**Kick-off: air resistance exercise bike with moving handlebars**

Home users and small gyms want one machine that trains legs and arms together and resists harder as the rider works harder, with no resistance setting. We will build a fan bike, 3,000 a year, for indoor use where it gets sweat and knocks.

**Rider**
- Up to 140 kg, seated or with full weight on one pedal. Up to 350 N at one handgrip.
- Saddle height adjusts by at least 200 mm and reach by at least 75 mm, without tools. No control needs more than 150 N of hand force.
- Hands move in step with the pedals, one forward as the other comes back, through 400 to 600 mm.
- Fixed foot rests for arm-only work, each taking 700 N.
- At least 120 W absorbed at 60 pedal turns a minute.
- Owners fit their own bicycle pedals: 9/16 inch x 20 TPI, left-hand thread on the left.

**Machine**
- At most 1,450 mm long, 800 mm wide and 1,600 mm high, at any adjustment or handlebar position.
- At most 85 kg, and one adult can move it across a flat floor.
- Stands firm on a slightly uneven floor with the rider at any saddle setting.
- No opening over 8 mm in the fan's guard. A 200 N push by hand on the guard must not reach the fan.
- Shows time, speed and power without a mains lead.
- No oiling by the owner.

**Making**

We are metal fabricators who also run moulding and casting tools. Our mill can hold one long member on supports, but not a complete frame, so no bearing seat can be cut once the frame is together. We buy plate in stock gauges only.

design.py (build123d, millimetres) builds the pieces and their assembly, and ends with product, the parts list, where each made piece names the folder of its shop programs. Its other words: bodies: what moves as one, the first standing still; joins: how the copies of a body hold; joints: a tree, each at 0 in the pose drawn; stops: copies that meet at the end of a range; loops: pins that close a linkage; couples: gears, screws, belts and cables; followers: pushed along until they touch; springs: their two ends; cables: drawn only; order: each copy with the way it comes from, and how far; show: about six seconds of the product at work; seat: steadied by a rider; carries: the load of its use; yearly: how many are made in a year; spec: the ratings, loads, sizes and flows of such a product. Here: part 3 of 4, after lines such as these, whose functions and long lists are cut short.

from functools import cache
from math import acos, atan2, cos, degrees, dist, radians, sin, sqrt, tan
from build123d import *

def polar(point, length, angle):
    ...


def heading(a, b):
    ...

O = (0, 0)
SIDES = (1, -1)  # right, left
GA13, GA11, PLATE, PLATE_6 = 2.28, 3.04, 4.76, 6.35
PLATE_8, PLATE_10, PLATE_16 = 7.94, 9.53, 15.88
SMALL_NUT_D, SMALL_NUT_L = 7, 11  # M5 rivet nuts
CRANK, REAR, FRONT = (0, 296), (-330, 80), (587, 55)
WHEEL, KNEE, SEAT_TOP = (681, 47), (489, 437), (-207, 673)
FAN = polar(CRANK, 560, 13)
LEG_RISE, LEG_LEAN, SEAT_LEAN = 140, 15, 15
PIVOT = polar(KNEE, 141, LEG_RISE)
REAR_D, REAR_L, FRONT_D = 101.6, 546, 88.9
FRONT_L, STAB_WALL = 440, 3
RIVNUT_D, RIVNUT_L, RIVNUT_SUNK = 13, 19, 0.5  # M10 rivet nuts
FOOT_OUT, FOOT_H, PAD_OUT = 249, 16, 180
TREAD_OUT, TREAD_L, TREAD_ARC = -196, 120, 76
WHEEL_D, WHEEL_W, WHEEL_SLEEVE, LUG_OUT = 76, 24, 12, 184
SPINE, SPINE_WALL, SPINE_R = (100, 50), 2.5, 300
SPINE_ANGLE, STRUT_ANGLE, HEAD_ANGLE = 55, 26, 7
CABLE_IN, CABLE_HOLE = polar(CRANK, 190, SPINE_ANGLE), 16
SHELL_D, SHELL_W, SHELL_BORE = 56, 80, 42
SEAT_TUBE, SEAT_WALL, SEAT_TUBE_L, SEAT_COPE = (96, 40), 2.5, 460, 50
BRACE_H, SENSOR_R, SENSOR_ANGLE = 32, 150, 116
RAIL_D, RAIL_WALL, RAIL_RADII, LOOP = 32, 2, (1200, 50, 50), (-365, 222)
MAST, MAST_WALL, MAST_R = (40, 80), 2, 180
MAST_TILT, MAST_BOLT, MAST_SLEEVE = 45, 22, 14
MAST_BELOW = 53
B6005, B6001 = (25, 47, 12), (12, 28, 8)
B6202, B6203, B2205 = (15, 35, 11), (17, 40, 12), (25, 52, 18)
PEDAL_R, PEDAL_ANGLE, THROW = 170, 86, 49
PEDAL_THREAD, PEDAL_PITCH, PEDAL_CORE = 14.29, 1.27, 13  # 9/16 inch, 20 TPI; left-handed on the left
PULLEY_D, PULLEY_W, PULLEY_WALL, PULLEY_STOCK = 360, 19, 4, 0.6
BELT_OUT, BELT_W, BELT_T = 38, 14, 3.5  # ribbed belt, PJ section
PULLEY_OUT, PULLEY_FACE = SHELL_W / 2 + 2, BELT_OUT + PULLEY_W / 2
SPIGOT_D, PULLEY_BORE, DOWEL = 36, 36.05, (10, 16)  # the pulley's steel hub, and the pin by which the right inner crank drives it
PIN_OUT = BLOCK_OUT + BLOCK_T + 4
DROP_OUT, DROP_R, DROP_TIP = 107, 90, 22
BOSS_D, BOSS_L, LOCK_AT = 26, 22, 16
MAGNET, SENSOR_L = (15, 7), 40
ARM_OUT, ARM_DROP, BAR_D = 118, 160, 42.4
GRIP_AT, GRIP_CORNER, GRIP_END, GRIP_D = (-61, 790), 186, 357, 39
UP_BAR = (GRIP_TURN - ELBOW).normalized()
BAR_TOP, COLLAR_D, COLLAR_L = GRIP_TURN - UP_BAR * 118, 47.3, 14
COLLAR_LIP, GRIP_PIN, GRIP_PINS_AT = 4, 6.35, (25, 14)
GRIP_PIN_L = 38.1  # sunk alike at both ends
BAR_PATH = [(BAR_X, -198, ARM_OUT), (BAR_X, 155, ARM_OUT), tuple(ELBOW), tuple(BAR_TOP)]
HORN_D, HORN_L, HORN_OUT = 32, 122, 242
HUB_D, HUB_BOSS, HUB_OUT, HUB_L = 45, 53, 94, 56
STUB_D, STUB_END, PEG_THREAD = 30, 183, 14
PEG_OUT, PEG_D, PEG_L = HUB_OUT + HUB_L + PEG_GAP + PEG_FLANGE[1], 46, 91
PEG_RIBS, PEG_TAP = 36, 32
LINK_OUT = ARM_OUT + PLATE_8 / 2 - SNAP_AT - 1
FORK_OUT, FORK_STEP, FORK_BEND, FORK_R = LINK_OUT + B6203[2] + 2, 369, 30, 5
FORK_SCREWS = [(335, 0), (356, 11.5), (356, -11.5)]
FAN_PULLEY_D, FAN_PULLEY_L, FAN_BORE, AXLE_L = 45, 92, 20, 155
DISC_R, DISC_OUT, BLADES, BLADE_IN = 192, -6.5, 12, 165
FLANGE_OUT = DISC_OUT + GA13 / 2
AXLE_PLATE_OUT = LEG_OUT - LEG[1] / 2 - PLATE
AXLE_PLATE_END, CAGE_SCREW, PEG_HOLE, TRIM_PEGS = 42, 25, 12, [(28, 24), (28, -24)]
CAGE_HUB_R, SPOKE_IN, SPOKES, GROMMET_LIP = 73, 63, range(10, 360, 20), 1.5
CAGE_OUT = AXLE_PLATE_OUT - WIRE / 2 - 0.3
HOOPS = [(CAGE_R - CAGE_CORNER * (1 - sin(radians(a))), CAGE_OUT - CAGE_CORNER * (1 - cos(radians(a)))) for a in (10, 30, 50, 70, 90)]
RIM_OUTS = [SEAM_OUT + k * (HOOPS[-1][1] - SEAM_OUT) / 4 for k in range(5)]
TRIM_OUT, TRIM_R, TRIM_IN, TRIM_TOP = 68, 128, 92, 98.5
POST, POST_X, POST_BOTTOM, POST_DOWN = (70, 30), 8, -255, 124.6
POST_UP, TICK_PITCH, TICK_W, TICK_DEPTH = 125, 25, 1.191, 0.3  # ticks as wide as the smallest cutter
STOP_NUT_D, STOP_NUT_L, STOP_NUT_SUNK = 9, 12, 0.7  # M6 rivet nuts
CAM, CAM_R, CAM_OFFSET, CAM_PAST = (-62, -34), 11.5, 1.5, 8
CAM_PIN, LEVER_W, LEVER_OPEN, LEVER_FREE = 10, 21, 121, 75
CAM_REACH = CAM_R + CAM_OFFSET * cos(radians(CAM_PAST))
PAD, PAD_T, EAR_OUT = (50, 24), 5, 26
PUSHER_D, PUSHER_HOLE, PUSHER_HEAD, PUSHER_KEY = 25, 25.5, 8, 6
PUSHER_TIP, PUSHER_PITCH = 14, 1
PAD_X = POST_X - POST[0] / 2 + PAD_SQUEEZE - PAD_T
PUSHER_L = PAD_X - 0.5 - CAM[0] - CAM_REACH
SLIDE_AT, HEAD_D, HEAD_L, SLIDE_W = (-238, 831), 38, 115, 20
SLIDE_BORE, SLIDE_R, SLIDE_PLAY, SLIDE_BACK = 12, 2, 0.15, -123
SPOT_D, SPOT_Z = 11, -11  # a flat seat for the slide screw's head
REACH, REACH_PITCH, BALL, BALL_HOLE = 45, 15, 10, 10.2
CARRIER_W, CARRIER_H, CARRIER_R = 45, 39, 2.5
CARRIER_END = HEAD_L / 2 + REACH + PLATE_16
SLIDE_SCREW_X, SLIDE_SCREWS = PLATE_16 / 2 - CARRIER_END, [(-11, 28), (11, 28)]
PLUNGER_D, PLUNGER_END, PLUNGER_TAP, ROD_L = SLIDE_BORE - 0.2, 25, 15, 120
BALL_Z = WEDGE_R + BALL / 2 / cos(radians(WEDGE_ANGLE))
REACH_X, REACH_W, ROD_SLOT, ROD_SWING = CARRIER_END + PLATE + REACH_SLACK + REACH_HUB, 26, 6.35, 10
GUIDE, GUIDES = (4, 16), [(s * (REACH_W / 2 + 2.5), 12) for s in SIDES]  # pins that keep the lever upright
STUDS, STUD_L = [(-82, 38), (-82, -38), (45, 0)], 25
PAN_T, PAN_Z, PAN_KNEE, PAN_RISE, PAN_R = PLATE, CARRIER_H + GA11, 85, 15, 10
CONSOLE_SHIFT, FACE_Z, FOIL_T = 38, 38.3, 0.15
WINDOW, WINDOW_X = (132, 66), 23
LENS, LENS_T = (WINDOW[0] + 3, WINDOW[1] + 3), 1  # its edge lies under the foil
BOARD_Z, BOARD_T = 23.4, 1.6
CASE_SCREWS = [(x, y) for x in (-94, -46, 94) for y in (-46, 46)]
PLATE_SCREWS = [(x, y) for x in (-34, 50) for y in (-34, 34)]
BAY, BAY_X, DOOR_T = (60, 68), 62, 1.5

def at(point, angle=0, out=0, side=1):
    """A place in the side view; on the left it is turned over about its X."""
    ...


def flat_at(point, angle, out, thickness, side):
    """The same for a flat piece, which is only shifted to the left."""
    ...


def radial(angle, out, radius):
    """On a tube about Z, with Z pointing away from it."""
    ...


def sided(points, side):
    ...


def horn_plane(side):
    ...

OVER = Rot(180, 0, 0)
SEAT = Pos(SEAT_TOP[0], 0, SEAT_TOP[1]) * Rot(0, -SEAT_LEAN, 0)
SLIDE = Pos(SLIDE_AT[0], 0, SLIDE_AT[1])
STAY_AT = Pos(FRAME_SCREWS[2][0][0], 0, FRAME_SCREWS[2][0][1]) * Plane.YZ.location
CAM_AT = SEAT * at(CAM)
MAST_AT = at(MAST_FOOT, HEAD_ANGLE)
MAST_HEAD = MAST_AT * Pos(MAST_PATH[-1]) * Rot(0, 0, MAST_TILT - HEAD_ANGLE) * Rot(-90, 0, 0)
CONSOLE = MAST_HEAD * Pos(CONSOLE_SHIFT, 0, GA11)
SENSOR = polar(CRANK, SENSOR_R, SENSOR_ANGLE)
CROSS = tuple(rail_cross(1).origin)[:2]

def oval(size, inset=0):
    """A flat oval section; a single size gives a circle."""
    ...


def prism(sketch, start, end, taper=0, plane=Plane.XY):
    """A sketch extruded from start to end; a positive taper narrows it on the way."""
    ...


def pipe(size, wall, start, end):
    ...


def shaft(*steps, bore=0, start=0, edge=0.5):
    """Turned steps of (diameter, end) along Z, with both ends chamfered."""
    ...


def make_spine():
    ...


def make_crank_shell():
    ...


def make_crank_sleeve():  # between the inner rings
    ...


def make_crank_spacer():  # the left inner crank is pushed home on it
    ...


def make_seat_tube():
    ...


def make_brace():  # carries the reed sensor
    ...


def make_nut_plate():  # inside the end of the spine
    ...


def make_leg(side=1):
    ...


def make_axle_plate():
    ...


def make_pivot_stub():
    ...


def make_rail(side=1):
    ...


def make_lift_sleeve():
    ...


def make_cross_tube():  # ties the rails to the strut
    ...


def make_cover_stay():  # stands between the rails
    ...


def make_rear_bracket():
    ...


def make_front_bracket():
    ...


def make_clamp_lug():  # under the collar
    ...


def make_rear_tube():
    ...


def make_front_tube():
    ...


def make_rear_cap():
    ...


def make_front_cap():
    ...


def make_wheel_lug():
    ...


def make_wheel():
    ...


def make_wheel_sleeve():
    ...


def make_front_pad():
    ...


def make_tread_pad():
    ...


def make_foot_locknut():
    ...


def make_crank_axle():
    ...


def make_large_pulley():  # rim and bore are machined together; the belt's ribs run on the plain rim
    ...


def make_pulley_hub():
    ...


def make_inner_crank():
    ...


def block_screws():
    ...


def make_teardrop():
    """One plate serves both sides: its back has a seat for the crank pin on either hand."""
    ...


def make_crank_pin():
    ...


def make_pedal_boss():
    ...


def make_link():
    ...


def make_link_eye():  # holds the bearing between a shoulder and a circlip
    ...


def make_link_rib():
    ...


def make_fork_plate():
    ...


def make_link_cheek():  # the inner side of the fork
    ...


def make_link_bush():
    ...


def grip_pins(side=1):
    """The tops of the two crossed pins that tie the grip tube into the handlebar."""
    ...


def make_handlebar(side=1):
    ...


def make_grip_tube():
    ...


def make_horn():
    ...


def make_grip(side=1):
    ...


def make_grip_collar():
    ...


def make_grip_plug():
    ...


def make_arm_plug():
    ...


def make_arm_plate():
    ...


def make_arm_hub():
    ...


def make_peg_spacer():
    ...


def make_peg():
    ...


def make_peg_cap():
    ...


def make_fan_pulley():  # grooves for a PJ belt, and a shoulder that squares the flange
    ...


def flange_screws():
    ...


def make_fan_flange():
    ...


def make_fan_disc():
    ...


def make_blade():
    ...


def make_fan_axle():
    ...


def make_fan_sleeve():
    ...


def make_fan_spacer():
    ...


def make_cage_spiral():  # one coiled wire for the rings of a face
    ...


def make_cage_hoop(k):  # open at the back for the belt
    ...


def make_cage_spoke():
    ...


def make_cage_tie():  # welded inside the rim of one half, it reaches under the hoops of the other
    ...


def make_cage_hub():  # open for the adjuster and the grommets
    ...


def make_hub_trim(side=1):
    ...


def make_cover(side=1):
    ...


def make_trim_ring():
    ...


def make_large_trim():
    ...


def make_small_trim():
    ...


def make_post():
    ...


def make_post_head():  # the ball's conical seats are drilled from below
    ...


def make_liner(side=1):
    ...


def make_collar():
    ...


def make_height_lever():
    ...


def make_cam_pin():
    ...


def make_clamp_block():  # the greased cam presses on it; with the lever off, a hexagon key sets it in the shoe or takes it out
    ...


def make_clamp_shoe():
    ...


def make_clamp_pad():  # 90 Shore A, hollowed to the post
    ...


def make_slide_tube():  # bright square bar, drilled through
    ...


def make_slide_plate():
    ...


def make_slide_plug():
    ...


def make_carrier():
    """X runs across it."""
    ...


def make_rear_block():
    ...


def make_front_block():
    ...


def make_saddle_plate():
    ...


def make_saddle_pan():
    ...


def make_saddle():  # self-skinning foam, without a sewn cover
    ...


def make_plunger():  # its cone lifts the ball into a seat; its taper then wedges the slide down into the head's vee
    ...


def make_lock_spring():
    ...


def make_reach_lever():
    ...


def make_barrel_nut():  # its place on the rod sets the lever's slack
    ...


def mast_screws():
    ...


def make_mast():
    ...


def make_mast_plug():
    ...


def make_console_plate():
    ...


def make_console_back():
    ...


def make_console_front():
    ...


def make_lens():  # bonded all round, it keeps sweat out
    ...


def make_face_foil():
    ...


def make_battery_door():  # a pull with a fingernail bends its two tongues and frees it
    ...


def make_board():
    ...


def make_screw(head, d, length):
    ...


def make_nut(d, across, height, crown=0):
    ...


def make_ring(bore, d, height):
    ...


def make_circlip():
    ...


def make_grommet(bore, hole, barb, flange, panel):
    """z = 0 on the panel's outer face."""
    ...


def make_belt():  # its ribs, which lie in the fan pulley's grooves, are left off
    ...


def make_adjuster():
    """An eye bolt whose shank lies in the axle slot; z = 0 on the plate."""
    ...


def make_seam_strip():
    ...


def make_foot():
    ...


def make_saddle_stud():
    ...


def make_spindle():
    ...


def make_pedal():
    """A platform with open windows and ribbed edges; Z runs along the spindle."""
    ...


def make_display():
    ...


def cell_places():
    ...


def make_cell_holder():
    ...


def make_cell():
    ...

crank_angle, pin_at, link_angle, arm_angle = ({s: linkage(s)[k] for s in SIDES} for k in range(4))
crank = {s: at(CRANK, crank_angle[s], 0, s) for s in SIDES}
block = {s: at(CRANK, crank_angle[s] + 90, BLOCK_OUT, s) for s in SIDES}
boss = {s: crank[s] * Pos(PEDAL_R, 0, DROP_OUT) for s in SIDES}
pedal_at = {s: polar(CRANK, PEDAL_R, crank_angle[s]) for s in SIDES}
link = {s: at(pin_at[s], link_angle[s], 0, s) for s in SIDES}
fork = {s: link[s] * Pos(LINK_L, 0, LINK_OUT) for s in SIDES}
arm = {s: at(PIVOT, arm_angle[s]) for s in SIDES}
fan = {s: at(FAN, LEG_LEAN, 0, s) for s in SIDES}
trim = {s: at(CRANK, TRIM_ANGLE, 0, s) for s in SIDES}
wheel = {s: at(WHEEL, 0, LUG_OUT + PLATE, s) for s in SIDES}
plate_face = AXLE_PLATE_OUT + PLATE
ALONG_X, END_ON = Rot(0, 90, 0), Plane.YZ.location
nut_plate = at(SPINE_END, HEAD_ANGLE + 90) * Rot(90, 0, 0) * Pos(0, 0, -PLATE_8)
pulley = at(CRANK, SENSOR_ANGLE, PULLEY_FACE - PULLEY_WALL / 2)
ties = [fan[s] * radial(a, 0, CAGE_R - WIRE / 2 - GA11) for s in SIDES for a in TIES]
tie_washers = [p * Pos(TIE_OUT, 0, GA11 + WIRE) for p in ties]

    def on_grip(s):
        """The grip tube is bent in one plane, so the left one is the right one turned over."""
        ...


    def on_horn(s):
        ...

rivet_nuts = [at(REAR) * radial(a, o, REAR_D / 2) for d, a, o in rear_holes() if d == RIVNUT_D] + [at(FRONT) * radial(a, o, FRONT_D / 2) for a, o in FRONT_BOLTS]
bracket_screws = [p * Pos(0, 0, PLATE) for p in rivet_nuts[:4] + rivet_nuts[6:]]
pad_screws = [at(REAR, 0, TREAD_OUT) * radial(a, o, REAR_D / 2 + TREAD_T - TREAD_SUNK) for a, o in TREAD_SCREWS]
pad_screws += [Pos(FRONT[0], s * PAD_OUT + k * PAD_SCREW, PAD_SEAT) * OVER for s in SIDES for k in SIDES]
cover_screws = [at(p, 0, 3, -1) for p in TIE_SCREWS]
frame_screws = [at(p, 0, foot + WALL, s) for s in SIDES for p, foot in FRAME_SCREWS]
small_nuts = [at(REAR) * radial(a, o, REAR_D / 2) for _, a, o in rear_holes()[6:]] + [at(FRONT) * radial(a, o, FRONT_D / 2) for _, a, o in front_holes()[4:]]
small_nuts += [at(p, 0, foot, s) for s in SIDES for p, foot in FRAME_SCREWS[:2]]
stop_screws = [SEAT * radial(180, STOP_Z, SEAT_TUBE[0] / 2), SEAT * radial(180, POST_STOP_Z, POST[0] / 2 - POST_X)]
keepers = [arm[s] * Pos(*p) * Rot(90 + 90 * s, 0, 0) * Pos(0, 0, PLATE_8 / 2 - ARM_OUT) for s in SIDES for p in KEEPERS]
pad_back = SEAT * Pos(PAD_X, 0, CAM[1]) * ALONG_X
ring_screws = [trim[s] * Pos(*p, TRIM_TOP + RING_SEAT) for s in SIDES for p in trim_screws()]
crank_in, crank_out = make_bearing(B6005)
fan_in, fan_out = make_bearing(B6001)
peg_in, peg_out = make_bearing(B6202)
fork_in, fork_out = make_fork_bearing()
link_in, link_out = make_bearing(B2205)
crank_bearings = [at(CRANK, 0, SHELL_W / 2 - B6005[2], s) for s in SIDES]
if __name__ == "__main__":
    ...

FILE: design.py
    fan_bearings = [fan[s] * Pos(0, 0, FAN_PULLEY_L / 2 - k * B6001[2]) for s, k in ((1, 2), (1, 1), (-1, 1))]
    hub_bearings = [at(PIVOT, 0, HUB_OUT, s) for s in SIDES]
    peg_bearings = [at(PIVOT, 0, HUB_OUT + HUB_L - B6202[2], s) for s in SIDES]

    def copies(piece, places):
        return [p * piece for p in places]

    assembly = Compound(children=[
        at(O) * make_spine(),  # Spine-1
        at(CRANK) * make_crank_shell(),  # Crank shell-1
        SEAT * make_seat_tube(),  # Seat tube-1
        at(O, 0, -PLATE_6 / 2) * make_brace(),  # Brace-1
        nut_plate * make_nut_plate(),  # Nut plate-1
        at(O) * make_leg(1),  # Right leg-1
        at(O) * make_leg(-1),  # Left leg-1
        *copies(make_axle_plate(), (fan[s] * Pos(0, 0, AXLE_PLATE_OUT) for s in SIDES)),  # Axle plate
        *copies(make_pivot_stub(), (at(PIVOT, 0, 0, s) for s in SIDES)),  # Pivot stub

        at(O) * make_rail(1),  # Right rail-1
        at(O) * make_rail(-1),  # Left rail-1
        at(LOOP) * make_lift_sleeve(),  # Lift sleeve-1
        at(CROSS) * make_cross_tube(),  # Cross tube-1
        STAY_AT * make_cover_stay(),  # Cover stay-1
        at(REAR) * make_rear_bracket(),  # Rear bracket-1
        at(FRONT) * make_front_bracket(),  # Front bracket-1
        *copies(make_clamp_lug(), (SEAT * at(CAM, 0, SEAT_TUBE[1] / 2, s) for s in SIDES)),  # Clamp lug
        at(REAR) * make_rear_tube(),  # Rear tube-1
        at(FRONT) * make_front_tube(),  # Front tube-1
        *copies(make_ring(10, RIVNUT_D, RIVNUT_L), (p * Pos(0, 0, -RIVNUT_SUNK - RIVNUT_L) for p in rivet_nuts)),  # Rivet nut
        *copies(make_screw("button", 10, 20), bracket_screws),  # Bracket screw
        *copies(make_rear_cap(), (at(REAR, 0, REAR_L / 2, s) for s in SIDES)),  # Rear cap
        *copies(make_front_cap(), (at(FRONT, 0, FRONT_L / 2, s) for s in SIDES)),  # Front cap
        *copies(make_foot(), (Pos(REAR[0], -s * FOOT_OUT) for s in SIDES)),  # Foot
        *copies(make_foot_locknut(), (Pos(REAR[0], -s * FOOT_OUT, REAR[1] - REAR_D / 2 - PLATE_6) for s in SIDES)),  # Foot locknut
        at(REAR, 0, TREAD_OUT) * make_tread_pad(),  # Tread pad-1
        *copies(make_front_pad(), (Pos(FRONT[0], -s * PAD_OUT) for s in SIDES)),  # Front pad
        *copies(make_ring(5, SMALL_NUT_D, SMALL_NUT_L), (p * Pos(0, 0, -0.2 - SMALL_NUT_L) for p in small_nuts)),  # Small nut
        *copies(make_screw("button", 5, 16), pad_screws),  # Pad screw
        *copies(make_wheel_lug(), (at(FRONT, heading(FRONT, WHEEL), LUG_OUT, s) for s in SIDES)),  # Wheel lug
        *copies(make_wheel_sleeve(), wheel.values()),  # Wheel sleeve
        *copies(make_wheel(), (wheel[s] * Pos(0, 0, WHEEL_W / 2 + 0.3) for s in SIDES)),  # Wheel
        *copies(make_screw("button", 8, 40), (wheel[s] * Pos(0, 0, WHEEL_W + 0.6) for s in SIDES)),  # Wheel screw
        *copies(make_nut(8, 13, 6.8, 2.4), (wheel[s] * OVER * Pos(0, 0, PLATE) for s in SIDES)),  # Wheel nut
        *copies(crank_in, crank_bearings),  # Crank bearing inner
        *copies(crank_out, crank_bearings),  # Crank bearing outer
        at(CRANK, 0, B6005[2] - SHELL_W / 2) * make_crank_sleeve(),  # Crank sleeve-1
        at(CRANK, PEDAL_ANGLE + 90) * make_crank_axle(),  # Crank axle-1
        at(CRANK, 0, SHELL_W / 2, -1) * make_crank_spacer(),  # Crank spacer-1
        pulley * make_large_pulley(),  # Large pulley-1
        at(CRANK, PEDAL_ANGLE + 90) * make_pulley_hub(),  # Pulley hub-1

        at(CRANK, PEDAL_ANGLE + 90, PULLEY_FACE) * Pos(THROW / 2, 0) * shaft(DOWEL),  # Drive pin-1
        *copies(make_screw("button", 6, 10), (pulley * Pos(*p, -PULLEY_WALL / 2) * OVER for p in flange_screws())),  # Pulley screw
        pulley * Pos(SENSOR_R, 0, -PULLEY_WALL / 2 - MAGNET[1]) * prism(oval(MAGNET[0]), 0, MAGNET[1]),  # Magnet-1
        at(SENSOR, 0, -7) * prism(oval(8), 0, SENSOR_L),  # Reed sensor-1
        at(SENSOR, 0, PLATE_6 / 2) * make_nut(8, 13, 4),  # Sensor nut-1

        at(CABLE_IN, 0, SPINE[1] / 2, -1) * make_grommet(5, CABLE_HOLE / 2, 11, 11, SPINE_WALL),  # Grommet-1
        nut_plate * make_ring(12, CABLE_HOLE + 0.5, PLATE_8 + MAST_WALL),  # Cable sleeve-1
        *copies(make_inner_crank(), block.values()),  # Inner crank
        *copies(make_screw("cap", 8, 40), (block[s] * p for s in SIDES for p in block_screws())),  # Crank screw
        *copies(make_teardrop(), (crank[s] * Pos(0, 0, DROP_OUT) for s in SIDES)),  # Teardrop
        *copies(make_crank_pin(), (at(pin_at[s], crank_angle[s] + 90, 0, s) for s in SIDES)),  # Crank pin
        *copies(make_ring(25, 31, 2), (link[s] * Pos(0, 0, PIN_OUT - z) for s in SIDES for z in (2, 4))),  # Pin washer
        boss[1] * make_pedal_boss(),  # Right boss-1
        boss[-1] * make_pedal_boss(),  # Left boss-1
        boss[1] * Pos(0, 0, BOSS_L) * make_spindle(),  # Right spindle-1
        boss[-1] * Pos(0, 0, BOSS_L) * make_spindle(),  # Left spindle-1
        at(pedal_at[1], 0, DROP_OUT + BOSS_L, 1) * make_pedal(),  # Right pedal-1
        at(pedal_at[-1], 0, DROP_OUT + BOSS_L, -1) * make_pedal(),  # Left pedal-1
        *copies(make_screw("cap", 6, 8), (boss[s] * radial(0, LOCK_AT, PEDAL_THREAD / 2 + 8) for s in SIDES)),  # Pedal lock screw
        *copies(make_link(), link.values()),  # Link
        *copies(make_link_rib(), link.values()),  # Link rib
        *copies(make_link_eye(), (link[s] * Pos(0, 0, PIN_OUT) for s in SIDES)),  # Link eye
        *copies(link_in, (link[s] * Pos(0, 0, PIN_OUT) for s in SIDES)),  # Link bearing inner
        *copies(link_out, (link[s] * Pos(0, 0, PIN_OUT) for s in SIDES)),  # Link bearing outer
        *copies(make_circlip(), (link[s] * Pos(0, 0, PIN_OUT + B2205[2]) for s in SIDES)),  # Circlip
        *copies(make_fork_plate(), link.values()),  # Fork plate
        *copies(make_link_cheek(), (link[s] * Pos(0, 0, LINK_OUT - PLATE_6) for s in SIDES)),  # Link cheek
        *copies(make_screw("sunk", 6, 20), (link[s] * Pos(*p, LINK_OUT + PLATE_6 + PLATE) for s in SIDES for p in FORK_SCREWS)),  # Fork screw
        *copies(make_link_bush(), (fork[s] * p for s in SIDES for p in (Location(), Pos(0, 0, FORK_OUT - LINK_OUT) * OVER))),  # Link bush
        *copies(make_screw("button", 8, 35), (fork[s] * Pos(0, 0, FORK_OUT - LINK_OUT + PLATE) for s in SIDES)),  # Fork bolt
        *copies(make_nut(8, 13, 6.8, 2.4), (fork[s] * OVER * Pos(0, 0, PLATE_6) for s in SIDES)),  # Fork nut
        *copies(fork_in, (fork[s] * Pos(0, 0, 1) for s in SIDES)),  # Fork bearing inner
        *copies(fork_out, (fork[s] * Pos(0, 0, 1) for s in SIDES)),  # Fork bearing outer
        arm[1] * make_handlebar(1),  # Right handlebar-1
        arm[-1] * make_handlebar(-1),  # Left handlebar-1
        *copies(make_grip_tube(), (on_grip(s) for s in SIDES)),  # Grip tube
        *copies(make_horn(), (on_horn(s) for s in SIDES)),  # Horn
        arm[1] * horn_plane(1).location * make_grip(1),  # Right grip-1
        arm[-1] * horn_plane(-1).location * make_grip(-1),  # Left grip-1
        *copies(make_grip_collar(), (on_grip(s) * Plane(BAR_TOP, z_dir=UP_BAR).location for s in SIDES)),  # Grip collar
        *copies(pipe(GRIP_PIN, 1.2, -(BAR_D + GRIP_PIN_L) / 2, (GRIP_PIN_L - BAR_D) / 2), (arm[s] * p.location for s in SIDES for p in grip_pins(s))),  # Grip pin
        *copies(make_grip_plug(), (p for s in SIDES for p in (on_grip(s) * Pos(*GRIP_AT, GRIP_END), on_horn(s) * Pos(0, 0, HORN_L)))),  # Grip plug
        *copies(make_arm_plug(), (arm[s] * Pos(sided(BAR_PATH, s)[0]) * Rot(90, 0, 0) for s in SIDES)),  # Arm plug
        *copies(make_arm_plate(), (flat_at(PIVOT, arm_angle[s], ARM_OUT - PLATE_8 / 2, PLATE_8, s) for s in SIDES)),  # Arm plate
        *copies(make_ring(5.3, 10, 1), keepers),  # Keeper spacer
        *copies(make_ring(5.3, 15, 1.2), (p * Pos(0, 0, 1) for p in keepers)),  # Keeper washer
        *copies(make_screw("button", 5, 10), (p * Pos(0, 0, 2.2) for p in keepers)),  # Keeper screw
        *copies(make_arm_hub(), hub_bearings),  # Arm hub
        *copies(crank_in, hub_bearings),  # Hub bearing inner
        *copies(crank_out, hub_bearings),  # Hub bearing outer
        *copies(peg_in, peg_bearings),  # Peg bearing inner
        *copies(peg_out, peg_bearings),  # Peg bearing outer
        *copies(make_peg_spacer(), (at(PIVOT, 0, HUB_OUT + HUB_L, s) for s in SIDES)),  # Peg spacer
        *copies(make_peg(), (at(PIVOT, 0, PEG_OUT, s) for s in SIDES)),  # Peg
        *copies(make_peg_cap(), (at(PIVOT, 0, PEG_OUT + PEG_L, s) for s in SIDES)),  # Peg cap
        fan[1] * make_fan_pulley(),  # Fan pulley-1
        fan[1] * Pos(0, 0, FLANGE_OUT) * make_fan_flange(),  # Fan flange-1
        fan[1] * Pos(0, 0, DISC_OUT - GA13 / 2) * make_fan_disc(),  # Fan disc-1
        *copies(make_blade(), (fan[1] * Rot(0, 0, 360 / BLADES * k) * Pos(0, GA13 / 2, DISC_OUT) * Rot(90, 0, 0) for k in range(BLADES))),  # Blade
        *copies(make_screw("cap", 6, 10), (fan[1] * Pos(*p, DISC_OUT - GA13 / 2) * OVER for p in flange_screws())),  # Fan screw
        fan[1] * make_fan_axle(),  # Fan axle-1
        *copies(fan_in, fan_bearings),  # Fan bearing inner
        *copies(fan_out, fan_bearings),  # Fan bearing outer
        fan[1] * Pos(0, 0, B6001[2] - FAN_PULLEY_L / 2) * make_fan_sleeve(),  # Fan sleeve-1
        *copies(make_fan_spacer(), (fan[s] * Pos(0, 0, FAN_PULLEY_L / 2) for s in SIDES)),  # Fan spacer
        *copies(make_nut(12, 18, 6), (fan[s] * Pos(0, 0, AXLE_PLATE_OUT - 6) for s in SIDES)),  # Inner axle nut
        *copies(make_nut(12, 18, 10.8), (fan[s] * Pos(0, 0, plate_face + 3) for s in SIDES)),  # Outer axle nut
        *copies(make_adjuster(), (fan[s] * Pos(0, 0, plate_face) for s in SIDES)),  # Adjuster
        *copies(make_ring(8.4, 24, 2), (fan[s] * Pos(AXLE_PLATE_END, 0, plate_face - PLATE / 2) * ALONG_X for s in SIDES)),  # Adjuster washer
        *copies(make_nut(8, 13, 6.8, 2.4), (fan[s] * Pos(AXLE_PLATE_END + 2, 0, plate_face - PLATE / 2) * ALONG_X for s in SIDES)),  # Adjuster nut
        at(CRANK, heading(CRANK, FAN), BELT_OUT) * make_belt(),  # Belt-1
        *copies(make_cage_spiral(), (fan[s] * Pos(0, 0, CAGE_OUT) for s in SIDES)),  # Cage spiral
        *copies(make_cage_hoop(0), (fan[s] * Pos(0, 0, HOOPS[0][1]) for s in SIDES)),  # Cage hoop A
        *copies(make_cage_hoop(1), (fan[s] * Pos(0, 0, HOOPS[1][1]) for s in SIDES)),  # Cage hoop B
        *copies(make_cage_hoop(2), (fan[s] * Pos(0, 0, HOOPS[2][1]) for s in SIDES)),  # Cage hoop C
        *copies(make_cage_hoop(3), (fan[s] * Pos(0, 0, HOOPS[3][1]) for s in SIDES)),  # Cage hoop D
        *copies(make_cage_hoop(4), (fan[s] * Pos(0, 0, z) for s in SIDES for z in RIM_OUTS)),  # Rim hoop
        *copies(make_cage_spoke(), (fan[s] * Rot(0, 0, a) for s in SIDES for a in SPOKES)),  # Cage spoke
        *copies(make_cage_hub(), (fan[s] * Pos(0, 0, AXLE_PLATE_OUT - PLATE) for s in SIDES)),  # Cage hub
        *copies(make_screw("button", 5, 10), (fan[s] * Pos(0, k * CAGE_SCREW, plate_face) for s in SIDES for k in SIDES)),  # Cage screw
        *copies(make_cage_tie(), ties),  # Cage tie
        *copies(make_ring(4.3, 12, 1.6), tie_washers),  # Tie washer
        *copies(make_screw("button", 4, 8), (p * Pos(0, 0, 1.6) for p in tie_washers)),  # Tie screw
        fan[1] * make_seam_strip(),  # Seam strip-1
        *copies(make_grommet(7, PEG_HOLE, 13.4, 16, PLATE), (fan[s] * Pos(*p, plate_face) for s in SIDES for p in TRIM_PEGS)),  # Trim grommet
        fan[1] * make_hub_trim(1),  # Right hub trim-1
        fan[1] * make_hub_trim(-1),  # Left hub trim-1
        at(O) * make_cover(1),  # Right cover-1
        at(O) * make_cover(-1),  # Left cover-1
        *copies(make_screw("tapping", 4.2, 16), cover_screws),  # Cover screw
        *copies(make_screw("tapping", 4.2, 45), ring_screws),  # Ring screw
        *copies(make_screw("button", 5, 12), frame_screws),  # Frame screw
        *copies(make_large_trim(), trim.values()),  # Large trim
        *copies(make_small_trim(), trim.values()),  # Small trim
        *copies(make_trim_ring(), (trim[s] * Pos(0, 0, TRIM_TOP) for s in SIDES)),  # Trim ring
        SEAT * make_post(),  # Post-1
        SLIDE * make_post_head(),  # Post head-1
        SEAT * make_liner(1),  # Right liner-1
        SEAT * make_liner(-1),  # Left liner-1
        SEAT * make_collar(),  # Collar-1
        CAM_AT * make_height_lever(),  # Height lever-1
        CAM_AT * make_cam_pin(),  # Cam pin-1
        *copies(make_ring(CAM_PIN + 0.2, 19, 9), (SEAT * at(CAM, 0, LEVER_W / 2 + 0.25, s) for s in SIDES)),  # Cam spacer
        *copies(make_ring(6.4, 12, 1.6), (SEAT * at(CAM, 0, EAR_OUT + 0.1, s) for s in SIDES)),  # Collar washer
        *copies(make_screw("button", 6, 12), (SEAT * at(CAM, 0, EAR_OUT + 1.7, s) for s in SIDES)),  # Collar screw
        SEAT * Pos(CAM[0] + CAM_REACH, 0, CAM[1]) * ALONG_X * make_clamp_block(),  # Clamp block-1
        pad_back * Pos(0, 0, -PLATE_6) * make_clamp_shoe(),  # Clamp shoe-1
        pad_back * make_clamp_pad(),  # Clamp pad-1
        *copies(make_ring(6, STOP_NUT_D, STOP_NUT_L), (p * Pos(0, 0, -STOP_NUT_SUNK - STOP_NUT_L) for p in stop_screws)),  # Stop nut
        stop_screws[0] * make_screw("cap", 6, 20),  # Tube stop screw-1
        stop_screws[1] * make_screw("cap", 6, 16),  # Post stop screw-1
        SLIDE * make_slide_tube(),  # Slide tube-1
        SLIDE * Pos(CARRIER_END, 0) * END_ON * make_slide_plate(),  # Slide plate-1
        *copies(shaft(GUIDE, edge=0.3), (SLIDE * Pos(CARRIER_END, *p) * ALONG_X for p in GUIDES)),  # Guide pin
        SLIDE * Pos(SLIDE_BACK, 0) * Rot(0, -90, 0) * make_slide_plug(),  # Slide plug-1
        SLIDE * Rot(0, 0, -90) * make_carrier(),  # Carrier-1
        SLIDE * Pos(-CARRIER_END, 0) * END_ON * make_rear_block(),  # Rear block-1
        SLIDE * Pos(CARRIER_END - PLATE_16, 0) * END_ON * make_front_block(),  # Front block-1
        SLIDE * Pos(SLIDE_SCREW_X, 0, SPOT_Z) * OVER * make_screw("cap", 6, 35),  # Slide screw-1
        *copies(make_screw("sunk", 6, 16), (SLIDE * Pos(CARRIER_END + PLATE, *p) * ALONG_X for p in SLIDE_SCREWS)),  # Plate screw
        SLIDE * Pos(0, 0, CARRIER_H) * make_saddle_plate(),  # Saddle plate-1
        SLIDE * make_saddle_pan(),  # Saddle pan-1
        *copies(make_saddle_stud(), (SLIDE * Pos(*p, PAN_Z + PAN_T) for p in STUDS)),  # Saddle stud
        *copies(make_nut(8, 13, 6.8, 2.4), (SLIDE * Pos(*p, CARRIER_H - GA13 * (p[1] == 0)) * OVER for p in STUDS)),  # Saddle nut
        SLIDE * make_saddle(),  # Saddle-1
        SLIDE * ALONG_X * make_plunger(),  # Plunger-1
        SLIDE * Pos(REACH_X + 3.8, 0) * ALONG_X * prism(oval(6), -ROD_L, 0),  # Lock rod-1
        SLIDE * Pos(PLUNGER_END, 0) * ALONG_X * make_lock_spring(),  # Lock spring-1
        SLIDE * Pos(0, 0, BALL_Z) * Sphere(BALL / 2),  # Lock ball-1
        SLIDE * at((REACH_X, 0)) * make_barrel_nut(),  # Barrel nut-1
        SLIDE * at((REACH_X, 0)) * make_reach_lever(),  # Reach lever-1
        MAST_AT * make_mast(),  # Mast-1
        MAST_AT * Pos(0, -MAST_BELOW) * Rot(90, 0, 0) * make_mast_plug(),  # Mast plug-1
        *copies(make_ring(8.4, MAST_SLEEVE, MAST[0] - MAST_WALL), (MAST_AT * p * OVER for p in mast_screws())),  # Mast sleeve
        *copies(make_screw("button", 8, 50), (MAST_AT * p for p in mast_screws())),  # Mast screw
        MAST_HEAD * make_console_plate(),  # Console plate-1
        *copies(make_screw("tapping", 4.2, 13), (MAST_HEAD * Pos(*p) * OVER for p in PLATE_SCREWS)),  # Console screw
        CONSOLE * make_console_back(),  # Console back-1
        CONSOLE * make_console_front(),  # Console front-1
        CONSOLE * Pos(WINDOW_X, 0, FACE_Z - LENS_T) * make_lens(),  # Lens-1

        CONSOLE * Pos(0, 0, FACE_Z) * make_face_foil(),  # Face foil-1
        CONSOLE * Pos(BAY_X, 0) * make_battery_door(),  # Battery door-1
        CONSOLE * Pos(0, 0, BOARD_Z) * make_board(),  # Board-1
        CONSOLE * Pos(WINDOW_X, 0, BOARD_Z + BOARD_T) * make_display(),  # Display-1
        CONSOLE * make_cell_holder(),  # Cell holder-1
        *copies(make_cell(), (CONSOLE * p for p in cell_places())),  # Cell
        *copies(make_screw("tapping", 2.9, 13), (CONSOLE * Pos(*p, BOARD_Z - 2) * OVER for p in CASE_SCREWS)),  # Case screw
    ])


# ---------------------------------------------------------------- product
STEEL, S355, FREE, ALLOY, DC01 = "mild steel S235", "structural steel S355", "free-cutting steel 11SMnPb30", "alloy steel 42CrMo4", "steel DC01"
WHITE, GREY, BLACK, ZINC = "white paint", "#d9d9d9 paint", "black paint", "zinc steel"

WHITE_PLASTIC, DARK_PLASTIC, BLACK_PLASTIC = "white plastic", "#7d7978 plastic", "black plastic"
MADE = [
    (S355, WHITE, "Spine, Seat tube, Right leg, Left leg, Crank shell, Teardrop, Right boss, Left boss, Link, Link eye, Post, Post head, Pivot stub"),
    (STEEL, WHITE, "Brace, Nut plate, Axle plate, Cross tube, Cover stay, Rear bracket, Front bracket, Clamp lug, Wheel lug, Link rib, Fork plate, Link cheek"),
    (STEEL, WHITE, "Mast, Console plate, Carrier, Rear block, Front block, Saddle plate, Fan flange, Fan disc, Blade, Fan pulley"),
    (STEEL, GREY, "Rear tube, Front tube, Right rail, Left rail, Grip tube, Horn, Arm plate, Arm hub"),
    (S355, GREY, "Right handlebar, Left handlebar"),
    (STEEL, "#8c8c8c paint", "Cage hub, Cage tie"),
    (S355, "#8c8c8c paint", "Cage spoke, Cage spiral, Cage hoop A, Cage hoop B, Cage hoop C, Cage hoop D, Rim hoop"),
    (S355, ZINC, "Slide tube, Saddle pan"),
    (STEEL, BLACK, "Lift sleeve"),
    (STEEL, ZINC, "Foot locknut, Crank sleeve, Crank spacer, Slide plate"),
    (FREE, ZINC, "Wheel sleeve, Link bush, Peg spacer, Fan sleeve, Fan spacer, Barrel nut"),
    ("case-hardening steel 16MnCr5", "blackened steel", "Plunger"),
    ("case-hardening steel 16MnCr5", WHITE, "Crank pin"),
    ("steel C45", "blackened steel", "Inner crank, Fan axle, Pulley hub"),
    (ALLOY, "blackened steel", "Crank axle, Cam pin, Clamp block, Clamp shoe"),  # bar bought quenched and tempered
    (ALLOY, WHITE, "Height lever"),
    ("spring steel", ZINC, "Lock spring"),
    ("aluminium A380", "aluminium", "Large pulley"),
    ("aluminium A380", WHITE, "Reach lever"),
    ("aluminium 6063-T6", BLACK, "Peg"),
    ("ABS", WHITE_PLASTIC, "Right cover, Left cover, Right hub trim, Left hub trim, Console back, Console front, Battery door, Grip collar, Large trim, Small trim"),
    ("ABS", BLACK_PLASTIC, "Trim ring"),
    ("TPE", DARK_PLASTIC, "Rear cap, Front cap, Grip plug"),
    ("TPE", WHITE_PLASTIC, "Arm plug, Mast plug, Slide plug, Peg cap"),
    ("PA6", WHITE_PLASTIC, "Wheel, Collar, Right liner, Left liner"),
    ("rubber", "#7d7978 rubber", "Front pad, Right grip, Left grip"),
    ("rubber", "black rubber", "Tread pad, Clamp pad"),
    ("foam", DARK_PLASTIC, "Saddle"),
    ("PET", WHITE_PLASTIC, "Face foil"),
    ("PC", "clear", "Lens"),
    ("FR4", "green plastic", "Board"),
]
# Screws in metal threads without a lock nut, the lock rod, the clamp block and the foot pegs go in with threadlocker.
# The foot pegs are tightened to 50 N m. The 6001, 6005 and 6202 bearings are ordered with a seal on each side (2RS).
STANDARD = {
    "Bracket screw": "ISO7380 M10x20", "Pad screw": "ISO7380 M5x16", "Wheel screw": "ISO7380 M8x40", "Wheel nut": "ISO7040 M8",
    "Crank screw": "ISO4762 M8x40", "Pedal lock screw": "ISO4762 M6x8", "Fork screw": "ISO10642 M6x20", "Fork bolt": "ISO7380 M8x35",
    "Fork nut": "ISO7040 M8", "Keeper screw": "ISO7380 M5x10", "Frame screw": "ISO7380 M5x12", "Fan screw": "ISO4762 M6x10", "Inner axle nut": "ISO4035 M12",
    "Outer axle nut": "ISO4032 M12", "Adjuster nut": "ISO7040 M8", "Cage screw": "ISO7380 M5x10", "Cover screw": "TAPPING 4.2x16",
    "Ring screw": "TAPPING 4.2x45", "Sensor nut": "ISO4035 M8", "Pulley screw": "ISO7380 M6x10", "Keeper spacer": "ISO7089 M5",
    "Collar screw": "ISO7380 M6x12", "Collar washer": "ISO7089 M6", "Tube stop screw": "ISO4762 M6x20", "Post stop screw": "ISO4762 M6x16", "Slide screw": "ISO4762 M6x35",
    "Plate screw": "ISO10642 M6x16", "Saddle nut": "ISO7040 M8", "Lock rod": f"ROD M6x{ROD_L}", "Lock ball": f"BALL {BALL}",
    "Mast screw": "ISO7380 M8x50", "Console screw": "TAPPING 4.2x13", "Case screw": "TAPPING 2.9x13", "Magnet": "MAGNET 15x7", "Cell": "CELL AA",
    "Tie screw": "ISO7380 M4x8", "Drive pin": f"ISO2338 {DOWEL[0]}x{DOWEL[1]}", "Guide pin": f"ISO2338 {GUIDE[0]}x{GUIDE[1]}",
    **{f"{name} bearing {ring}": f"BEARING {n}" for name, n in (("Crank", 6005), ("Fan", 6001), ("Hub", 6005), ("Peg", 6202)) for ring in ("inner", "outer")},
}


def thread(male, d, pitch, start, end):
    return {"male": male, "d": d, "pitch": pitch, "from": start if isinstance(start, list) else [0, 0, start], "to": end if isinstance(end, list) else [0, 0, end]}


def unit(name, material, finish, *threads, **more):
    return {"bought": name, "material": material, "finish": finish, **({"threads": list(threads)} if threads else {}), **more}


UNITS = {
    "Rivet nut": unit("rivet nut M10, small head", "steel", ZINC, thread(False, 10, 1.5, 0, RIVNUT_L)),  # without head and bulge
    "Stop nut": unit("rivet nut M6, small head", "steel", ZINC, thread(False, 6, 1, 0, STOP_NUT_L)),  # without head and bulge
    "Small nut": unit("rivet nut M5, small head", "steel", ZINC, thread(False, 5, 0.8, 0, SMALL_NUT_L)),  # without head and bulge
    "Foot": unit("levelling foot 50, M10x40", "rubber and steel", DARK_PLASTIC, thread(True, 10, 1.5, FOOT_H, 55), grams=60),
    "Grip pin": unit("spring pin 1/4 x 1-1/2 inch", "spring steel", "blackened steel"),
    "Pin washer": unit("support washer 25 x 31 x 2", "steel", ZINC),
    "Circlip": unit("circlip DIN 472 52 x 2", "spring steel", "blackened steel", flexible=True),
    "Reed sensor": unit(f"reed sensor M8x{SENSOR_L}, 2 leads", "plastic", BLACK_PLASTIC, thread(True, 8, 1.25, 0, SENSOR_L), grams=5),
    "Belt": unit("poly-V belt 710 J6, 1803 long", "rubber", "black rubber", grams=100),
    "Adjuster": unit("axle adjuster eye bolt M8", "steel", ZINC, thread(True, 8, 1.25, [30, 0, -PLATE / 2], [62, 0, -PLATE / 2])),
    "Adjuster washer": unit("washer DIN 9021 M8", "steel", ZINC),
    "Tie washer": unit("heavy washer DIN 7349 M4", "steel", ZINC),
    "Keeper washer": unit("washer DIN 9021 M5", "steel", ZINC),
    "Trim grommet": unit("push-in rubber grommet for a 12 hole, 7 bore", "rubber", "black rubber"),
    "Cable sleeve": unit("rubber sleeve for a 16 hole, 12 bore", "rubber", "black rubber"),
    "Seam strip": unit("PVC channel edge trim 11 x 3", "PVC", BLACK_PLASTIC, flexible=True),
    "Cam spacer": unit("nylon spacer 10.2 x 19 x 9", "PA6", BLACK_PLASTIC),
    "Mast sleeve": unit("steel spacer 8.4 x 14 x 38", "steel", ZINC),
    "Grommet": unit("rubber grommet for an 8 hole, 5 bore", "rubber", "black rubber"),
    "Saddle stud": unit(f"projection weld stud M8x{STUD_L}", "steel", ZINC, thread(True, 8, 1.25, -2, -STUD_L)),
    "Display": unit("LCD module 138 x 72, I2C, 3.3 V 5 mA", "glass", "#dfe4df plastic", grams=70),
    "Cell holder": unit("battery holder 4 x AA with solder pins", "PP", BLACK_PLASTIC, grams=18),
    **{f"Link bearing {ring}": unit("self-aligning ball bearing 2205 2RS", "bearing steel", "steel") for ring in ("inner", "outer")},
    **{f"Fork bearing {ring}": unit("ball bearing 6203 2RS NR with snap ring", "bearing steel", "steel") for ring in ("inner", "outer")},
    **{f"{hand} spindle": unit(f"{hand.lower()} pedal 9/16-20", "steel", "steel", thread(True, PEDAL_THREAD, PEDAL_PITCH, 0, -13)) for hand in ("Right", "Left")},
    **{f"{hand} pedal": unit(f"{hand.lower()} pedal 9/16-20", "PA6", WHITE_PLASTIC) for hand in ("Right", "Left")},
}
PIECES = {name: {"folder": name.lower().replace(" ", "_"), "material": material, "finish": finish} for material, finish, names in MADE for name in names.split(", ")}
PIECES |= {name: {"bought": size} for name, size in STANDARD.items()} | UNITS
for name, planned in {
    "Pivot stub": thread(True, PEG_THREAD, 1.5, PEG_OUT + 2, STUB_END), "Peg": thread(False, PEG_THREAD, 1.5, 0, PEG_TAP),
    "Clamp block": thread(True, PUSHER_TIP, PUSHER_PITCH, PUSHER_HEAD + 1.5, PUSHER_L), "Clamp shoe": thread(False, PUSHER_TIP, PUSHER_PITCH, 0, PLATE_6),
    "Foot locknut": thread(False, 10, 1.5, 0, PLATE_6),
}.items():
    PIECES[name]["threads"] = [planned]
PIECES["Face foil"]["flexible"] = True  # the keys are pressed through it


def each(name, first, last=None):
    """Copies first to last, or 1 to first."""
    return [f"{name}-{k}" for k in (range(first, last + 1) if last else range(1, first + 1))]


def one(names, k=1):
    return [f"{name}-{k}" for name in names.split(", ")]


def joined(how, host, others):
    return [[other, host, how] for other in others]


def place(point, out=0):
    return [point[0], -out, point[1]]


def way(angle):
    return [round(v, 5) for v in place(polar(O, 1, angle))]


def local(frame, point):
    return list((frame * Pos(point)).position)


def moves(*legs):
    """A way out in several straight legs of (direction, length)."""
    return [[length * v for v in direction] for direction, length in legs]


def put(copies, direction=None, travel=60, **more):
    step = {"put": [copies] if isinstance(copies, str) else copies, **more}
    return step | ({"from": direction, "travel": travel} if direction else {})


def group(name, steps, direction, travel):
    return [{"group": name, "steps": steps}, put(f"@{name}", direction, travel)]


def back(direction):
    return [-v for v in direction]


def normal(frame):
    return list(Plane(frame).z_dir)


ACROSS, UP, DOWN, AHEAD, ASTERN = [0, 1, 0], [0, 0, 1], [0, 0, -1], [1, 0, 0], [-1, 0, 0]
POST_WAY, PAD_WAY, FACE_WAY = way(90 + SEAT_LEAN), way(SEAT_LEAN), way(90 + MAST_TILT)
HANDS = [(1, 1, "Right", [0, -1, 0]), (-1, 2, "Left", [0, 1, 0])]  # side, copy number, name, outward
RIGHT, LEFT = HANDS[0][3], HANDS[1][3]
COLLAR_UP = {"Collar-1": moves((POST_WAY, 60))[0]}
ROD_PULLED = {copy: [20, 0, 0] for copy in ("Plunger-1", "Lock rod-1")}

bodies = {
    "frame": [],
    "crank": one("Crank axle, Crank sleeve, Crank spacer, Large pulley, Pulley hub, Drive pin, Magnet, Right boss, Left boss, Right spindle, Left spindle")
    + each("Crank screw", 4) + each("Pulley screw", 6) + each("Pin washer", 4)
    + [c for k in (1, 2) for c in one("Crank bearing inner, Inner crank, Teardrop, Crank pin, Pedal lock screw, Link bearing inner", k)],
    "fan": one("Fan pulley, Fan flange, Fan disc") + each("Blade", BLADES) + each("Fan screw", 6) + each("Fan bearing outer", 3),
    "height lever": ["Height lever-1"],
    "clamp": one("Clamp block, Clamp shoe, Clamp pad"),
    "post": one("Post, Post head, Post stop screw") + ["Stop nut-2"],
    "saddle": one("Slide tube, Slide plate, Slide plug, Carrier, Rear block, Front block, Slide screw, Saddle plate, Saddle pan, Saddle, Lock spring")
    + each("Plate screw", 2) + each("Guide pin", 2) + each("Saddle stud", 3) + each("Saddle nut", 3),
    "plunger": one("Plunger, Lock rod, Barrel nut"),
    "reach lever": ["Reach lever-1"],
    "ball": ["Lock ball-1"],
}
joints = [
    {"name": "crank", "type": "hinge", "on": "frame", "moves": "crank", "at": place(CRANK), "axis": ACROSS},
    {"name": "fan", "type": "hinge", "on": "frame", "moves": "fan", "at": place(FAN), "axis": ACROSS},
    {"name": "height lever", "type": "hinge", "on": "frame", "moves": "height lever", "at": local(CAM_AT, (0, 0, 0)), "axis": ACROSS,
        "range": [0, LEVER_OPEN], "holds_by": ["Height lever-1", "Clamp block-1"]},
    {"name": "clamp", "type": "slide", "on": "frame", "moves": "clamp", "at": local(SEAT, (PAD_X, 0, CAM[1])), "axis": PAD_WAY, "range": [-3, 0]},
    {"name": "height", "type": "slide", "on": "frame", "moves": "post", "at": local(SEAT, (POST_X, 0, 0)), "axis": POST_WAY,
        "range": [-POST_DOWN, POST_UP], "after": {"height lever": LEVER_FREE}, "holds_by": ["Clamp pad-1", "Post-1"]},
    {"name": "reach", "type": "slide", "on": "post", "moves": "saddle", "at": place(SLIDE_AT), "axis": AHEAD, "range": [-REACH, REACH],
        "after": {"reach lever": 40}, "holds_by": ["Lock ball-1", "Post head-1"]},
    {"name": "plunger", "type": "slide", "on": "saddle", "moves": "plunger", "at": place(SLIDE_AT), "axis": AHEAD, "range": [0, 13]},
    {"name": "reach lever", "type": "hinge", "on": "plunger", "moves": "reach lever", "at": local(SLIDE, (REACH_X, 0, 0)),
        "axis": RIGHT, "range": [0, 40], "holds_by": "hand"},
    {"name": "ball", "type": "slide", "on": "saddle", "moves": "ball", "at": place(SLIDE_AT), "axis": UP, "range": [-6, 0]},
]
loops = []

# Cage wires and saddle studs are resistance welded, all else by MIG; the fan is balanced after welding.
joins = joined("weld", "Spine-1", one("Crank shell, Seat tube, Brace, Nut plate, Right leg, Left leg, Cross tube, Rear bracket"))
joins += joined("weld", "Seat tube-1", ["Brace-1", *each("Clamp lug", 2)]) + [["Stop nut-1", "Seat tube-1", "crimp"], ["Stop nut-2", "Post-1", "crimp"]]
joins += [["Drive pin-1", "Pulley hub-1", "press"], ["Cable sleeve-1", "Nut plate-1", "press"], ["Clamp pad-1", "Clamp shoe-1", "glue"]]
joins += joined("crimp", "Rear tube-1", each("Rivet nut", 6) + each("Small nut", 4)) + joined("crimp", "Spine-1", each("Small nut", 9, 12))
joins += joined("crimp", "Front tube-1", each("Rivet nut", 7, 10) + each("Small nut", 5, 8))
joins += joined("press", "Rear tube-1", each("Rear cap", 2)) + joined("press", "Front tube-1", each("Front cap", 2)) + joined("weld", "Front tube-1", each("Wheel lug", 2))
joins += joined("press", "Crank shell-1", each("Crank bearing outer", 2)) + joined("glue", "Large pulley-1", ["Magnet-1"]) + joined("snap", "Spine-1", ["Grommet-1"])
joins += joined("weld", "Fan pulley-1", ["Fan flange-1"]) + joined("weld", "Fan disc-1", each("Blade", BLADES)) + joined("press", "Fan pulley-1", each("Fan bearing outer", 3))
joins += [["Seam strip-1", hoop, "snap"] for hoop in ("Rim hoop-1", "Rim hoop-6")]
joins += [["Post head-1", "Post-1", "weld"], ["Slide plate-1", "Slide tube-1", "weld"], ["Slide plug-1", "Slide tube-1", "press"]]
joins += joined("press", "Slide plate-1", each("Guide pin", 2))
joins += joined("weld", "Carrier-1", one("Rear block, Front block, Saddle plate"))
joins += joined("weld", "Saddle pan-1", each("Saddle stud", 3)) + joined("overmould", "Saddle-1", ["Saddle pan-1", *each("Saddle stud", 3)])
joins += [["Console plate-1", "Mast-1", "weld"], ["Mast plug-1", "Mast-1", "press"], ["Battery door-1", "Console back-1", "snap"]]
joins += joined("glue", "Console front-1", one("Lens, Face foil")) + joined("solder", "Board-1", one("Display, Cell holder"))

weld_frame = [
    put("Spine-1"), put("Crank shell-1", RIGHT), put("Cross tube-1", RIGHT, 110), put("Nut plate-1", way(HEAD_ANGLE)), put("Seat tube-1", POST_WAY), put("Brace-1", UP),
    put("Rear bracket-1", back(way(STRUT_ANGLE))), put("Right leg-1", RIGHT), put("Left leg-1", LEFT), put("Front bracket-1", way(LEG_LEAN - 90)),
    put("Right rail-1", RIGHT), put("Lift sleeve-1", LEFT), put("Cover stay-1", LEFT), put("Left rail-1", LEFT),
]
fan_steps = [
    put("Fan pulley-1"), put("Fan flange-1", LEFT),
    *group("fan wheel", [put("Fan disc-1"), *(put(f"Blade-{k + 1}", way(LEG_LEAN + 360 / BLADES * k), 40) for k in range(BLADES))], LEFT, 100),
    put(each("Fan screw", 6), LEFT), put(one("Fan bearing inner, Fan bearing outer"), RIGHT), put(one("Fan bearing inner, Fan bearing outer", 2), RIGHT),
    put("Fan sleeve-1", LEFT, 100), put(one("Fan bearing inner, Fan bearing outer", 3), LEFT), put("Fan axle-1", RIGHT, 140),
    put("Belt-1", in_place="wound"),  # an endless belt, hung on here and later rolled onto the large pulley
]
tie_screws, hang_fan, cranks, covers, outer_cranks, arms = [], [], [], [], [], []
